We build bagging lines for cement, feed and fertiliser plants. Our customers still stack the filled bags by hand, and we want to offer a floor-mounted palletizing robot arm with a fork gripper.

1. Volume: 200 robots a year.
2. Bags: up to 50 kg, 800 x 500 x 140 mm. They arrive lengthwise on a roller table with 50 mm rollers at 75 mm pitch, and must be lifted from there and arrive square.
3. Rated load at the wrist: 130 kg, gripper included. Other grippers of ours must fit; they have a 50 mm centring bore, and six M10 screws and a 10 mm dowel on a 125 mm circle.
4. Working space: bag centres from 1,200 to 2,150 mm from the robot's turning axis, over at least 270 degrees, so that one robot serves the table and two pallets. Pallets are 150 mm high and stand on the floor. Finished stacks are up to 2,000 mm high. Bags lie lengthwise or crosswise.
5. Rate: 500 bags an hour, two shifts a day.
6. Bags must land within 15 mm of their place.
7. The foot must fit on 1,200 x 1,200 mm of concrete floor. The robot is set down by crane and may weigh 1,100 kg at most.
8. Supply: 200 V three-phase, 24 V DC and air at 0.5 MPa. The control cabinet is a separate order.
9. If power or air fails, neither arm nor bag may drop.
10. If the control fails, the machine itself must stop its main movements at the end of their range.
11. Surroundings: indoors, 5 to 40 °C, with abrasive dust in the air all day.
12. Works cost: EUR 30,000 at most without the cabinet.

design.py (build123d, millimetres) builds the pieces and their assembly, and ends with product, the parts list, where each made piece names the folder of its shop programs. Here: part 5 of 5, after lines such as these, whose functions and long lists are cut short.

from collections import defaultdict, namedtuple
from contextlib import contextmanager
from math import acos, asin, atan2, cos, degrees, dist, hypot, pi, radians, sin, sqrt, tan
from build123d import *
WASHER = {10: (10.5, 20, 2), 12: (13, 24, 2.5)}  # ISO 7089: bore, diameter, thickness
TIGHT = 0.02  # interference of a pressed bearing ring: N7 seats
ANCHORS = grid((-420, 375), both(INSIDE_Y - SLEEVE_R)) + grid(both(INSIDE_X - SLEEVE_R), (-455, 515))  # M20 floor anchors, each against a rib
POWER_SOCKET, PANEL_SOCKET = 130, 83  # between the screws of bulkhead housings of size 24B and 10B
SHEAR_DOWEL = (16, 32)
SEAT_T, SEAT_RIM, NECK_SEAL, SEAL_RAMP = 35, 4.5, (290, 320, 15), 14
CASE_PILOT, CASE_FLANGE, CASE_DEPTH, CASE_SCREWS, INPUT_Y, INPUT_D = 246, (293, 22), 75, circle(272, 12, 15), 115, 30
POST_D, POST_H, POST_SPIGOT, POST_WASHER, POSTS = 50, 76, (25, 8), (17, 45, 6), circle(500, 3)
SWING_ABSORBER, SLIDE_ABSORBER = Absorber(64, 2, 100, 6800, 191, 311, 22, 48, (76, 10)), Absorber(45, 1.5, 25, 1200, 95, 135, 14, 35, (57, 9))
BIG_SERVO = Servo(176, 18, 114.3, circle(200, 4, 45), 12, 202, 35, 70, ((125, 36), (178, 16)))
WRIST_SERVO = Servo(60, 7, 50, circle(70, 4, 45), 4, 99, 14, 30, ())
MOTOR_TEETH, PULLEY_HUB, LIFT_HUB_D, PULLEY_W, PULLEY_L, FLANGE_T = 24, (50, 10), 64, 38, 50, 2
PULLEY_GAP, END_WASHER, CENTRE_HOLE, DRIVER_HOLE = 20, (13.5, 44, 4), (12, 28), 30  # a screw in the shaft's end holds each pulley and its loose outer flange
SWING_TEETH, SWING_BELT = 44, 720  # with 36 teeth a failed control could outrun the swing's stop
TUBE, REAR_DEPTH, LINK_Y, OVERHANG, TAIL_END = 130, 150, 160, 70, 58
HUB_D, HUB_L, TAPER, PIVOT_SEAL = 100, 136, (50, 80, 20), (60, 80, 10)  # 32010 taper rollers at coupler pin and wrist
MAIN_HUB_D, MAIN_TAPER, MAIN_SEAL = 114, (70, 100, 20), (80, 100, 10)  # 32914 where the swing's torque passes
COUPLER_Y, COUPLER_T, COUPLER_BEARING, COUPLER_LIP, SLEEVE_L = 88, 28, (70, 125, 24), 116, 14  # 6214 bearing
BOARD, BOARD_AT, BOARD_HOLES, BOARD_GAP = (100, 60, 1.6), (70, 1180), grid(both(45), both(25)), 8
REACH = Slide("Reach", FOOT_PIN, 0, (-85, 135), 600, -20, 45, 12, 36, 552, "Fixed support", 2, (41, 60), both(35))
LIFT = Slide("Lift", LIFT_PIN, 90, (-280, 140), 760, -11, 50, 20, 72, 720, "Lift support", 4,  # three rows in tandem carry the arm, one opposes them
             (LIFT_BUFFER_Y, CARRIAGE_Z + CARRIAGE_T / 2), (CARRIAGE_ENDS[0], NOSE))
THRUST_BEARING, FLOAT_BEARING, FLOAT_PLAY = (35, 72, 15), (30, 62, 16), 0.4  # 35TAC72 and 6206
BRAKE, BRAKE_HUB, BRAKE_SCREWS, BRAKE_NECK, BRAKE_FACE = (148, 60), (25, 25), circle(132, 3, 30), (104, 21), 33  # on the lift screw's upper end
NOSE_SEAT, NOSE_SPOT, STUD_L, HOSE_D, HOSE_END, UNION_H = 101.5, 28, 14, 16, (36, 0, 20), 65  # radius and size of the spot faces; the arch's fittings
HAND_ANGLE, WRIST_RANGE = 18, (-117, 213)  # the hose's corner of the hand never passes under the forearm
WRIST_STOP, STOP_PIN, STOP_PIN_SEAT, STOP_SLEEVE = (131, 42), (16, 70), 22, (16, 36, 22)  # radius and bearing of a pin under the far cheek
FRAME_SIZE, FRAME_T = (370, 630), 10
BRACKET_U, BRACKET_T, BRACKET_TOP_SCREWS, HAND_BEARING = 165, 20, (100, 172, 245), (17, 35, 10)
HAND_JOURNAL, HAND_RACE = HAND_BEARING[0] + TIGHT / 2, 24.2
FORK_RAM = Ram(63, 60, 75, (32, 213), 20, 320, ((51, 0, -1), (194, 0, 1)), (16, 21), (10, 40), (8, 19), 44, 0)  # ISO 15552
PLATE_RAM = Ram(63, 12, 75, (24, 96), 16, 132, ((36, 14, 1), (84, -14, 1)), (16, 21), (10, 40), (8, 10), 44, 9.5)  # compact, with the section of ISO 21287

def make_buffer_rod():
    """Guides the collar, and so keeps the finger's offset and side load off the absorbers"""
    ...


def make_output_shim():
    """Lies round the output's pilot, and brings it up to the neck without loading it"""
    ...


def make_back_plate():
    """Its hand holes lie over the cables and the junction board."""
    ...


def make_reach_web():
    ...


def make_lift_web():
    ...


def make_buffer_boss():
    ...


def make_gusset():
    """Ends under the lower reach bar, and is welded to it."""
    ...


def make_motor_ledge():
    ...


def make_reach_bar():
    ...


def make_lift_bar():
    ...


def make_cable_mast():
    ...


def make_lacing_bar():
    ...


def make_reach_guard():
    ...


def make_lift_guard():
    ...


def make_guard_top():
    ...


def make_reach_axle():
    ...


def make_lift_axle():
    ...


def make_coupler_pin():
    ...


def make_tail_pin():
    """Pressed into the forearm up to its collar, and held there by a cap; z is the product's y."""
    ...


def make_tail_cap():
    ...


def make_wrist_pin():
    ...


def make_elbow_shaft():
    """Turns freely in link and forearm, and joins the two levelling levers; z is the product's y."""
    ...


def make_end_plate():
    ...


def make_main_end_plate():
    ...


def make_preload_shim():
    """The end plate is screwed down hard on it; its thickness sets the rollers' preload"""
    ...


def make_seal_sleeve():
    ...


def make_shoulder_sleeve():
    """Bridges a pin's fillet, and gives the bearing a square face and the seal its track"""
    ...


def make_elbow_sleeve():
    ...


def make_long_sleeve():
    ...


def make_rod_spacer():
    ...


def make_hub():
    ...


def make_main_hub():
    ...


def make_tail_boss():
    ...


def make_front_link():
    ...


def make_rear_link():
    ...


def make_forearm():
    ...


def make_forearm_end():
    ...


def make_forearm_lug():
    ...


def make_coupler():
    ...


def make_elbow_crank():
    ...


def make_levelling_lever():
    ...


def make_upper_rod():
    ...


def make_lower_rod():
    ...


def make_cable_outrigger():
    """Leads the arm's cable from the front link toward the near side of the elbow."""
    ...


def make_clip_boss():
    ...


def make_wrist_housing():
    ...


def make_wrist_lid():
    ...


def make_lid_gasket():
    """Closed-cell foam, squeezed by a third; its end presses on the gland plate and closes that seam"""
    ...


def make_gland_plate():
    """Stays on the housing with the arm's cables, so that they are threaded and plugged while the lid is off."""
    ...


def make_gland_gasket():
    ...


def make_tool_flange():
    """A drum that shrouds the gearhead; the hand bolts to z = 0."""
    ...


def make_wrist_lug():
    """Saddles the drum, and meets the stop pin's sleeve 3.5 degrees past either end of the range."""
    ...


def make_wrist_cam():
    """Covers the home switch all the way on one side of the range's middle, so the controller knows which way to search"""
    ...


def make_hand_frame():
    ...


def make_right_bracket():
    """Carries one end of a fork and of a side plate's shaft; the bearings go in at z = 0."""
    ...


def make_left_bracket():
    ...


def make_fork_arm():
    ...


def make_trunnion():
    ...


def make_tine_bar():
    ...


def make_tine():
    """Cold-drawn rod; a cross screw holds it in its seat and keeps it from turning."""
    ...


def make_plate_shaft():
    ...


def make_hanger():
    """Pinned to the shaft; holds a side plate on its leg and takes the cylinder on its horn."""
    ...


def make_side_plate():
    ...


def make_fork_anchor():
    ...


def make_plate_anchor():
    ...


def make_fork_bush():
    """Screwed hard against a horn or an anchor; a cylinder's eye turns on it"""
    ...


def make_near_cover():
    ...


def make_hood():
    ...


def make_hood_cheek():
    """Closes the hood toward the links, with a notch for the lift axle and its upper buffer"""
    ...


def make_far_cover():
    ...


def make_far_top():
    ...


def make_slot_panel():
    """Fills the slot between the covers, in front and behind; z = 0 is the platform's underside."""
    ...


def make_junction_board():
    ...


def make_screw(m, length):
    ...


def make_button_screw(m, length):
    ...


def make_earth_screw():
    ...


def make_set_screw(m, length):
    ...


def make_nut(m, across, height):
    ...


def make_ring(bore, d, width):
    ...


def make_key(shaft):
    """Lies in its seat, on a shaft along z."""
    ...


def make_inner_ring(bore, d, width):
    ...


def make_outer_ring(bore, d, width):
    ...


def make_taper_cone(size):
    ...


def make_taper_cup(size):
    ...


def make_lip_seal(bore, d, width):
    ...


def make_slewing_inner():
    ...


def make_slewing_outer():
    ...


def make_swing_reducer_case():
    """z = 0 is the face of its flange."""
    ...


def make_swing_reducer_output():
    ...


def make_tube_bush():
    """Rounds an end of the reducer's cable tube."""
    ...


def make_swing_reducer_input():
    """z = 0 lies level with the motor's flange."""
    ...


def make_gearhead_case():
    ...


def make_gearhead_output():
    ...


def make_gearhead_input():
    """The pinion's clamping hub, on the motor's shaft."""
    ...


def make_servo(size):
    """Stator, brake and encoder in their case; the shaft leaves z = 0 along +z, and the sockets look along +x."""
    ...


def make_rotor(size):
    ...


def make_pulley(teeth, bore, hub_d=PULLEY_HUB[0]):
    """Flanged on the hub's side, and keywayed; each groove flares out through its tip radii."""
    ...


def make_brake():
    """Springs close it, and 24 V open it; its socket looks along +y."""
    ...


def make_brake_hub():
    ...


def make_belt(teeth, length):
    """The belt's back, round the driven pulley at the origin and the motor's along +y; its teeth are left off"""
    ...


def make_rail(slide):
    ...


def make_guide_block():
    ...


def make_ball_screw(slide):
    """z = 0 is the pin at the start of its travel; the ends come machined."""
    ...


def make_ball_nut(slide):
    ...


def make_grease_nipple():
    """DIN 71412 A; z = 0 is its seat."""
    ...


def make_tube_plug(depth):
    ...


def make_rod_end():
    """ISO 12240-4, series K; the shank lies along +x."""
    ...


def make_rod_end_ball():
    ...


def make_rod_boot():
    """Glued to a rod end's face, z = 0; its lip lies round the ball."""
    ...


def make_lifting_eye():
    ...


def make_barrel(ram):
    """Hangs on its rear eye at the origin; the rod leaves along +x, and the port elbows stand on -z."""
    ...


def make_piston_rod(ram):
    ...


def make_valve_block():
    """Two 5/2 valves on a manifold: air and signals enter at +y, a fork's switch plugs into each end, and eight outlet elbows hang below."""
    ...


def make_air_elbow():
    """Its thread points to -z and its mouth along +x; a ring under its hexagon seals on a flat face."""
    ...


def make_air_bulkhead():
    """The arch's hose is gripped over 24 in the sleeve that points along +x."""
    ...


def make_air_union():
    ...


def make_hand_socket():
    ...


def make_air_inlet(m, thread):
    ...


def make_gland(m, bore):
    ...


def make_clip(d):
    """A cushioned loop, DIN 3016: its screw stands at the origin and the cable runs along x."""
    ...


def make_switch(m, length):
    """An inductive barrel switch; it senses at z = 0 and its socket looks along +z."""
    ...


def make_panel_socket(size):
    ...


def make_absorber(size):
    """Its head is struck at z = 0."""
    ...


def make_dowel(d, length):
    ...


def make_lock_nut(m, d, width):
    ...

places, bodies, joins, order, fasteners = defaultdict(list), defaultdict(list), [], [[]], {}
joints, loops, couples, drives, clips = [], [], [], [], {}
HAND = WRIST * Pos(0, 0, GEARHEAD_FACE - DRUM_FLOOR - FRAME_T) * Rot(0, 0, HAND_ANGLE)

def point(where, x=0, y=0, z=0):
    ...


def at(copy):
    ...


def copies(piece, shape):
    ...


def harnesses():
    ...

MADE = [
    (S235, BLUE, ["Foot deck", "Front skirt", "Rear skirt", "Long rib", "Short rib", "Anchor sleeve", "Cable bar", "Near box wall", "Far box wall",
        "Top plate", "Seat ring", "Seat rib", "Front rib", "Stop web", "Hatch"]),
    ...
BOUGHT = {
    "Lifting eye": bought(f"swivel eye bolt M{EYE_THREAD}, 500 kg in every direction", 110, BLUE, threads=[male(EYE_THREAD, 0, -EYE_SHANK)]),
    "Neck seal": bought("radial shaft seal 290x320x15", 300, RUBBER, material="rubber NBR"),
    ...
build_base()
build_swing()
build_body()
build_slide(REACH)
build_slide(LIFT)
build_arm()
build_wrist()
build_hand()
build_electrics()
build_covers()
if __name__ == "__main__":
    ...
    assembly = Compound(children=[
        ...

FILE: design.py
        *copies("Back plate", make_back_plate()),  # Back plate
        *copies("Reach web", make_reach_web()),  # Reach web
        *copies("Lift web", make_lift_web()),  # Lift web
        *copies("Buffer boss", make_buffer_boss()),  # Buffer boss
        *copies("Gusset", make_gusset()),  # Gusset
        *copies("Motor ledge", make_motor_ledge()),  # Motor ledge
        *copies("Reach bar", make_reach_bar()),  # Reach bar
        *copies("Lift bar", make_lift_bar()),  # Lift bar
        *copies("Cable mast", make_cable_mast()),  # Cable mast
        *copies("Lacing bar", make_lacing_bar()),  # Lacing bar
        *copies("Front link", make_front_link()),  # Front link
        *copies("Rear link", make_rear_link()),  # Rear link
        *copies("Forearm", make_forearm()),  # Forearm
        *copies("Forearm end", make_forearm_end()),  # Forearm end
        *copies("Forearm lug", make_forearm_lug()),  # Forearm lug
        *copies("Hub", make_hub()),  # Hub
        *copies("Main hub", make_main_hub()),  # Main hub
        *copies("Tail boss", make_tail_boss()),  # Tail boss
        *copies("Coupler", make_coupler()),  # Coupler
        *copies("Elbow crank", make_elbow_crank()),  # Elbow crank
        *copies("Levelling lever", make_levelling_lever()),  # Levelling lever
        *copies("Lower rod", make_lower_rod()),  # Lower rod
        *copies("Cable outrigger", make_cable_outrigger()),  # Cable outrigger
        *copies("Clip boss", make_clip_boss()),  # Clip boss
        *copies("Reach axle", make_reach_axle()),  # Reach axle
        *copies("Lift axle", make_lift_axle()),  # Lift axle
        *copies("Coupler pin", make_coupler_pin()),  # Coupler pin
        *copies("Tail pin", make_tail_pin()),  # Tail pin
        *copies("Tail cap", make_tail_cap()),  # Tail cap
        *copies("Wrist pin", make_wrist_pin()),  # Wrist pin
        *copies("Elbow shaft", make_elbow_shaft()),  # Elbow shaft
        *copies("Buffer rod", make_buffer_rod()),  # Buffer rod
        *copies("End plate", make_end_plate()),  # End plate
        *copies("Main end plate", make_main_end_plate()),  # Main end plate
        *copies("Seal sleeve", make_seal_sleeve()),  # Seal sleeve
        *copies("Shoulder sleeve", make_shoulder_sleeve()),  # Shoulder sleeve
        *copies("Elbow sleeve", make_elbow_sleeve()),  # Elbow sleeve
        *copies("Long sleeve", make_long_sleeve()),  # Long sleeve
        *copies("Rod spacer", make_rod_spacer()),  # Rod spacer
        *copies("Trunnion", make_trunnion()),  # Trunnion
        *copies("Plate shaft", make_plate_shaft()),  # Plate shaft
        *copies("Fork bush", make_fork_bush()),  # Fork bush
        *copies("Wrist housing", make_wrist_housing()),  # Wrist housing
        *copies("Tool flange", make_tool_flange()),  # Tool flange
        *copies("Gland plate", make_gland_plate()),  # Gland plate
        *copies("Gland gasket", make_gland_gasket()),  # Gland gasket
        *copies("Wrist lug", make_wrist_lug()),  # Wrist lug
        *copies("Wrist cam", make_wrist_cam()),  # Wrist cam
        *copies("Hand frame", make_hand_frame()),  # Hand frame
        *copies("Fork anchor", make_fork_anchor()),  # Fork anchor
        *copies("Plate anchor", make_plate_anchor()),  # Plate anchor
        *copies("Left bracket", make_left_bracket()),  # Left bracket
        *copies("Right bracket", make_right_bracket()),  # Right bracket
        *copies("Fork arm", make_fork_arm()),  # Fork arm
        *copies("Tine bar", make_tine_bar()),  # Tine bar
        *copies("Hanger", make_hanger()),  # Hanger
        *copies("Upper rod", make_upper_rod()),  # Upper rod
        *copies("Tine", make_tine()),  # Tine
        *copies("Output shim", make_output_shim()),  # Output shim
        *copies("Preload shim", make_preload_shim()),  # Preload shim
        *copies("Side plate", make_side_plate()),  # Side plate
        *copies("Near cover", make_near_cover()),  # Near cover
        *copies("Hood", make_hood()),  # Hood
        *copies("Hood cheek", make_hood_cheek()),  # Hood cheek
        *copies("Far cover", make_far_cover()),  # Far cover
        *copies("Far top", make_far_top()),  # Far top
        *copies("Slot panel", make_slot_panel()),  # Slot panel
        *copies("Wrist lid", make_wrist_lid()),  # Wrist lid
        *copies("Lid gasket", make_lid_gasket()),  # Lid gasket
        *copies("Reach guard", make_reach_guard()),  # Reach guard
        *copies("Lift guard", make_lift_guard()),  # Lift guard
        *copies("Guard top", make_guard_top()),  # Guard top
        *copies("Junction board", make_junction_board()),  # Junction board
        *copies("Lifting eye", make_lifting_eye()),  # Lifting eye
        *copies("Neck seal", make_lip_seal(*NECK_SEAL)),  # Neck seal
        *copies("Slewing inner ring", make_slewing_inner()),  # Slewing inner ring
        *copies("Slewing outer ring", make_slewing_outer()),  # Slewing outer ring
        *copies("Swing reducer case", make_swing_reducer_case()),  # Swing reducer case
        *copies("Swing reducer output", make_swing_reducer_output()),  # Swing reducer output
        *copies("Swing reducer input", make_swing_reducer_input()),  # Swing reducer input
        *copies("Tube bush", make_tube_bush()),  # Tube bush
        *copies("Post washer", make_ring(*POST_WASHER)),  # Post washer
        *copies("Swing motor", make_servo(BIG_SERVO)),  # Swing motor
        *copies("Swing rotor", make_rotor(BIG_SERVO)),  # Swing rotor
        *copies("Swing belt", make_belt(SWING_TEETH, SWING_BELT)),  # Swing belt
        *copies("Swing buffer", make_absorber(SWING_ABSORBER)),  # Swing buffer
        *copies("Buffer nut M64", make_lock_nut(SWING_ABSORBER.thread, *SWING_ABSORBER.nut)),  # Buffer nut M64
        *copies("Home switch", make_switch(12, 55)),  # Home switch
        *copies("Swing limit switch", make_switch(12, 55)),  # Swing limit switch
        *copies("Limit switch", make_switch(12, 55)),  # Limit switch
        *copies("Wrist switch", make_switch(8, 70)),  # Wrist switch
        *copies("Switch nut M12", make_nut(12, 17, 4)),  # Switch nut M12
        *copies("Switch nut M8", make_nut(8, 13, 4)),  # Switch nut M8
        *copies("Power socket", make_panel_socket(POWER_SOCKET)),  # Power socket
        *copies("Panel socket", make_panel_socket(PANEL_SOCKET)),  # Panel socket
        *copies("Air inlet", make_air_inlet(16, 22)),  # Air inlet
        *copies("Slide motor", make_servo(BIG_SERVO)),  # Slide motor
        *copies("Slide rotor", make_rotor(BIG_SERVO)),  # Slide rotor
        *copies("Reach rail", make_rail(REACH)),  # Reach rail
        *copies("Reach block", make_guide_block()),  # Reach block
        *copies("Reach screw", make_ball_screw(REACH)),  # Reach screw
        *copies("Reach nut", make_ball_nut(REACH)),  # Reach nut
        *copies("Reach belt", make_belt(REACH.teeth, REACH.belt)),  # Reach belt
        *copies("Lift rail", make_rail(LIFT)),  # Lift rail
        *copies("Lift block", make_guide_block()),  # Lift block
        *copies("Lift screw", make_ball_screw(LIFT)),  # Lift screw
        *copies("Lift nut", make_ball_nut(LIFT)),  # Lift nut
        *copies("Lift belt", make_belt(LIFT.teeth, LIFT.belt)),  # Lift belt
        *copies("Motor pulley", make_pulley(MOTOR_TEETH, BIG_SERVO.shaft)),  # Motor pulley
        *copies("Swing pulley", make_pulley(SWING_TEETH, INPUT_D)),  # Swing pulley
        *copies("Reach pulley", make_pulley(REACH.teeth, FLOAT_BEARING[0])),  # Reach pulley
        *copies("Lift pulley", make_pulley(LIFT.teeth, FLOAT_BEARING[0], LIFT_HUB_D)),  # Lift pulley
        *copies("Washer M10", make_ring(*WASHER[10])),  # Washer M10
        *copies("Washer M12", make_ring(*WASHER[12])),  # Washer M12
        *copies("End washer", make_ring(*END_WASHER)),  # End washer
        *copies("Lift brake", make_brake()),  # Lift brake
        *copies("Lift brake hub", make_brake_hub()),  # Lift brake hub
        *copies("Brake key", make_key(BRAKE_HUB[0])),  # Brake key
        *copies("Thrust bearing inner ring", make_inner_ring(*THRUST_BEARING)),  # Thrust bearing inner ring
        *copies("Thrust bearing outer ring", make_outer_ring(*THRUST_BEARING)),  # Thrust bearing outer ring
        *copies("Floating bearing inner ring", make_inner_ring(*FLOAT_BEARING)),  # Floating bearing inner ring
        *copies("Floating bearing outer ring", make_outer_ring(*FLOAT_BEARING)),  # Floating bearing outer ring
        *copies("Coupler bearing inner ring", make_inner_ring(*COUPLER_BEARING)),  # Coupler bearing inner ring
        *copies("Coupler bearing outer ring", make_outer_ring(*COUPLER_BEARING)),  # Coupler bearing outer ring
        *copies("Hand bearing inner ring", make_ring(HAND_BEARING[0], HAND_RACE, HAND_BEARING[2])),  # Hand bearing inner ring
        *copies("Hand bearing outer ring", make_ring(HAND_RACE + 0.1, *HAND_BEARING[1:])),  # Hand bearing outer ring
        *copies("Slide buffer", make_absorber(SLIDE_ABSORBER)),  # Slide buffer
        *copies("Buffer nut M45", make_lock_nut(SLIDE_ABSORBER.thread, *SLIDE_ABSORBER.nut)),  # Buffer nut M45
        *copies("Lock nut", make_lock_nut(35, 49, 16)),  # Lock nut
        *copies("Tail nut", make_lock_nut(30, 42, 12)),  # Tail nut
        *copies("Key 8", make_key(30)),  # Key 8
        *copies("Key 10", make_key(35)),  # Key 10
        *copies("Key 14", make_key(50)),  # Key 14
        *copies("Dowel 10x24", make_dowel(10, 24)),  # Dowel 10x24
        *copies("Dowel 16x32", make_dowel(SHEAR_DOWEL[0] + TIGHT, SHEAR_DOWEL[1])),  # Dowel 16x32
        *copies("Taper cone", make_taper_cone(TAPER)),  # Taper cone
        *copies("Taper cup", make_taper_cup(TAPER)),  # Taper cup
        *copies("Pivot seal", make_lip_seal(*PIVOT_SEAL)),  # Pivot seal
        *copies("Main cone", make_taper_cone(MAIN_TAPER)),  # Main cone
        *copies("Main cup", make_taper_cup(MAIN_TAPER)),  # Main cup
        *copies("Main seal", make_lip_seal(*MAIN_SEAL)),  # Main seal
        *copies("Grease nipple", make_grease_nipple()),  # Grease nipple
        *copies("Front link plug", make_tube_plug(TUBE)),  # Front link plug
        *copies("Rear link plug", make_tube_plug(REAR_DEPTH)),  # Rear link plug
        *copies("Rod end", make_rod_end()),  # Rod end
        *copies("Rod end ball", make_rod_end_ball()),  # Rod end ball
        *copies("Rod boot", make_rod_boot()),  # Rod boot
        *copies("Rod nut", make_nut(16, 24, 8)),  # Rod nut
        *copies("Gearhead case", make_gearhead_case()),  # Gearhead case
        *copies("Gearhead output", make_gearhead_output()),  # Gearhead output
        *copies("Gearhead input", make_gearhead_input()),  # Gearhead input
        *copies("Wrist motor", make_servo(WRIST_SERVO)),  # Wrist motor
        *copies("Wrist rotor", make_rotor(WRIST_SERVO)),  # Wrist rotor
        *copies("Air elbow", make_air_elbow()),  # Air elbow
        *copies("Air bulkhead", make_air_bulkhead()),  # Air bulkhead
        *copies("Air union", make_air_union()),  # Air union
        *copies("Hand socket", make_hand_socket()),  # Hand socket
        *copies("Hand gland", make_gland(20, 6.2)),  # Hand gland
        *copies("Gland M20", make_gland(20, 13)),  # Gland M20
        *copies("Stop pin", make_dowel(STOP_PIN[0] + TIGHT, STOP_PIN[1])),  # Stop pin
        *copies("Wrist buffer", make_ring(*STOP_SLEEVE)),  # Wrist buffer
        *copies("Fork cylinder", make_barrel(FORK_RAM)),  # Fork cylinder
        *copies("Fork piston rod", make_piston_rod(FORK_RAM)),  # Fork piston rod
        *copies("Plate cylinder", make_barrel(PLATE_RAM)),  # Plate cylinder
        *copies("Plate piston rod", make_piston_rod(PLATE_RAM)),  # Plate piston rod
        *copies("Spring pin", make_ring(3.6, 6, 40)),  # Spring pin
        *copies("Valve block", make_valve_block()),  # Valve block
        *copies("Earth stud", make_earth_screw()),  # Earth stud
        *copies("Weld nut", make_nut(5, 10, 4)),  # Weld nut
        *copies("Board spacer", make_ring(4.3, 8, BOARD_GAP)),  # Board spacer
        *copies("Cable clip 6", make_clip(6)),  # Cable clip 6
        *copies("Cable clip 12", make_clip(12)),  # Cable clip 12
        *copies("Cable clip 16", make_clip(16)),  # Cable clip 16
        *copies("Cable clip 19", make_clip(19)),  # Cable clip 19
        *copies("Cable clip 22", make_clip(22)),  # Cable clip 22
        *copies("Button screw M4x12", make_button_screw(4, 12)),  # Button screw M4x12
        *copies("Button screw M5x10", make_button_screw(5, 10)),  # Button screw M5x10
        *copies("Button screw M5x12", make_button_screw(5, 12)),  # Button screw M5x12
        *copies("Button screw M5x16", make_button_screw(5, 16)),  # Button screw M5x16
        *copies("Button screw M6x12", make_button_screw(6, 12)),  # Button screw M6x12
        *copies("Button screw M6x20", make_button_screw(6, 20)),  # Button screw M6x20
        *copies("Button screw M8x25", make_button_screw(8, 25)),  # Button screw M8x25

        *copies("Button screw M10x30", make_button_screw(10, 30)),  # Button screw M10x30
        *copies("Screw M4x10", make_screw(4, 10)),  # Screw M4x10
        *copies("Screw M4x16", make_screw(4, 16)),  # Screw M4x16
        *copies("Screw M4x20", make_screw(4, 20)),  # Screw M4x20
        *copies("Screw M5x55", make_screw(5, 55)),  # Screw M5x55
        *copies("Screw M6x8", make_screw(6, 8)),  # Screw M6x8
        *copies("Screw M6x16", make_screw(6, 16)),  # Screw M6x16
        *copies("Screw M6x20", make_screw(6, 20)),  # Screw M6x20
        *copies("Screw M6x25", make_screw(6, 25)),  # Screw M6x25
        *copies("Screw M6x40", make_screw(6, 40)),  # Screw M6x40
        *copies("Screw M6x70", make_screw(6, 70)),  # Screw M6x70
        *copies("Screw M8x20", make_screw(8, 20)),  # Screw M8x20
        *copies("Screw M8x25", make_screw(8, 25)),  # Screw M8x25
        *copies("Screw M8x30", make_screw(8, 30)),  # Screw M8x30
        *copies("Screw M8x40", make_screw(8, 40)),  # Screw M8x40
        *copies("Screw M8x45", make_screw(8, 45)),  # Screw M8x45
        *copies("Screw M10x25", make_screw(10, 25)),  # Screw M10x25
        *copies("Screw M10x35", make_screw(10, 35)),  # Screw M10x35
        *copies("Screw M10x40", make_screw(10, 40)),  # Screw M10x40
        *copies("Screw M10x90", make_screw(10, 90)),  # Screw M10x90
        *copies("Screw M12x25", make_screw(12, 25)),  # Screw M12x25
        *copies("Screw M12x30", make_screw(12, 30)),  # Screw M12x30
        *copies("Screw M12x35", make_screw(12, 35)),  # Screw M12x35
        *copies("Screw M12x40", make_screw(12, 40)),  # Screw M12x40
        *copies("Screw M12x45", make_screw(12, 45)),  # Screw M12x45
        *copies("Screw M12x55", make_screw(12, 55)),  # Screw M12x55
        *copies("Screw M12x80", make_screw(12, 80)),  # Screw M12x80
        *copies("Screw M16x40", make_screw(16, 40)),  # Screw M16x40
        *copies("Screw M16x55", make_screw(16, 55)),  # Screw M16x55
        *copies("Screw M16x130", make_screw(16, 130)),  # Screw M16x130
        *copies("Set screw M6x8", make_set_screw(6, 8)),  # Set screw M6x8
        *copies("Set screw M8x20", make_set_screw(8, 20)),  # Set screw M8x20
    ])
    forks = lambda stroke: {"far fork": stroke, "near fork": stroke}
    plates = lambda stroke: {"far plate": stroke - PLATE_RAM.out, "near plate": stroke - PLATE_RAM.out}
    product = {
        "name": "Four-axis pantograph palletizing robot with fork hand",
        "yearly": 200,
        "pieces": {**{name: {"folder": name.lower().replace(" ", "_"), "material": material, "finish": finish} for material, finish, names in MADE for name in names},
                   **BOUGHT, **fasteners},
        "bodies": bodies,
        "joins": joins,
        "joints": joints,
        "loops": loops,
        "couples": couples,
        "drives": drives,
        "tools": [{"on": "Tool flange-1", "at": point(HAND, z=FRAME_T), "payload_kg": 130}],
        "harnesses": harnesses(),
        "order": order[0],
        "show": [
            {"move": {"lift": -70, "reach": -40, "wrist": -HAND_ANGLE, **plates(PLATE_RAM.stroke)}, "seconds": 0.8},  # down over the bag
            {"move": plates(0), "seconds": 0.2},  # the plates centre the bag and clamp it
            {"move": forks(FORK_RAM.stroke), "seconds": 0.4},  # the lift waits for both forks' switches and for the air's
            {"move": {"lift": 200, "reach": -90}, "seconds": 1.1},
            {"move": {"swing": -100, "reach": 60, "wrist": 90}, "seconds": 1.6},  # over the pallet
            {"move": {"lift": 90}, "seconds": 0.6},
            {"move": {**forks(0), **plates(PLATE_RAM.out)}, "seconds": 0.4},
            {"move": {"lift": 150}, "seconds": 0.3},
            {"move": {"swing": 0, "reach": 0, "lift": 0, "wrist": 0}, "seconds": 1.5},
        ],
        "carries": [{"on": ["Hand frame-1"], "newtons": 920}],  # 130 kg, less the hand
        "stands": False,
        "mounted": [f"Anchor sleeve-{k + 1}" for k in range(len(ANCHORS))],
        "spec": {"grams": 836000, "volts": 200,
                 "flows": [{"of": "air", "bar": 5, "in": point(at("Air elbow-1"), 20, 0, 16), "out": point(at("Air bulkhead-1") * Pos(HOSE_END), -4), "bore": 5},
                           {"of": "air", "bar": 5, "in": point(at("Air union-1"), z=UNION_H - 4), "out": point(at("Air elbow-2"), 20, 0, 16), "bore": 5}]},
    }
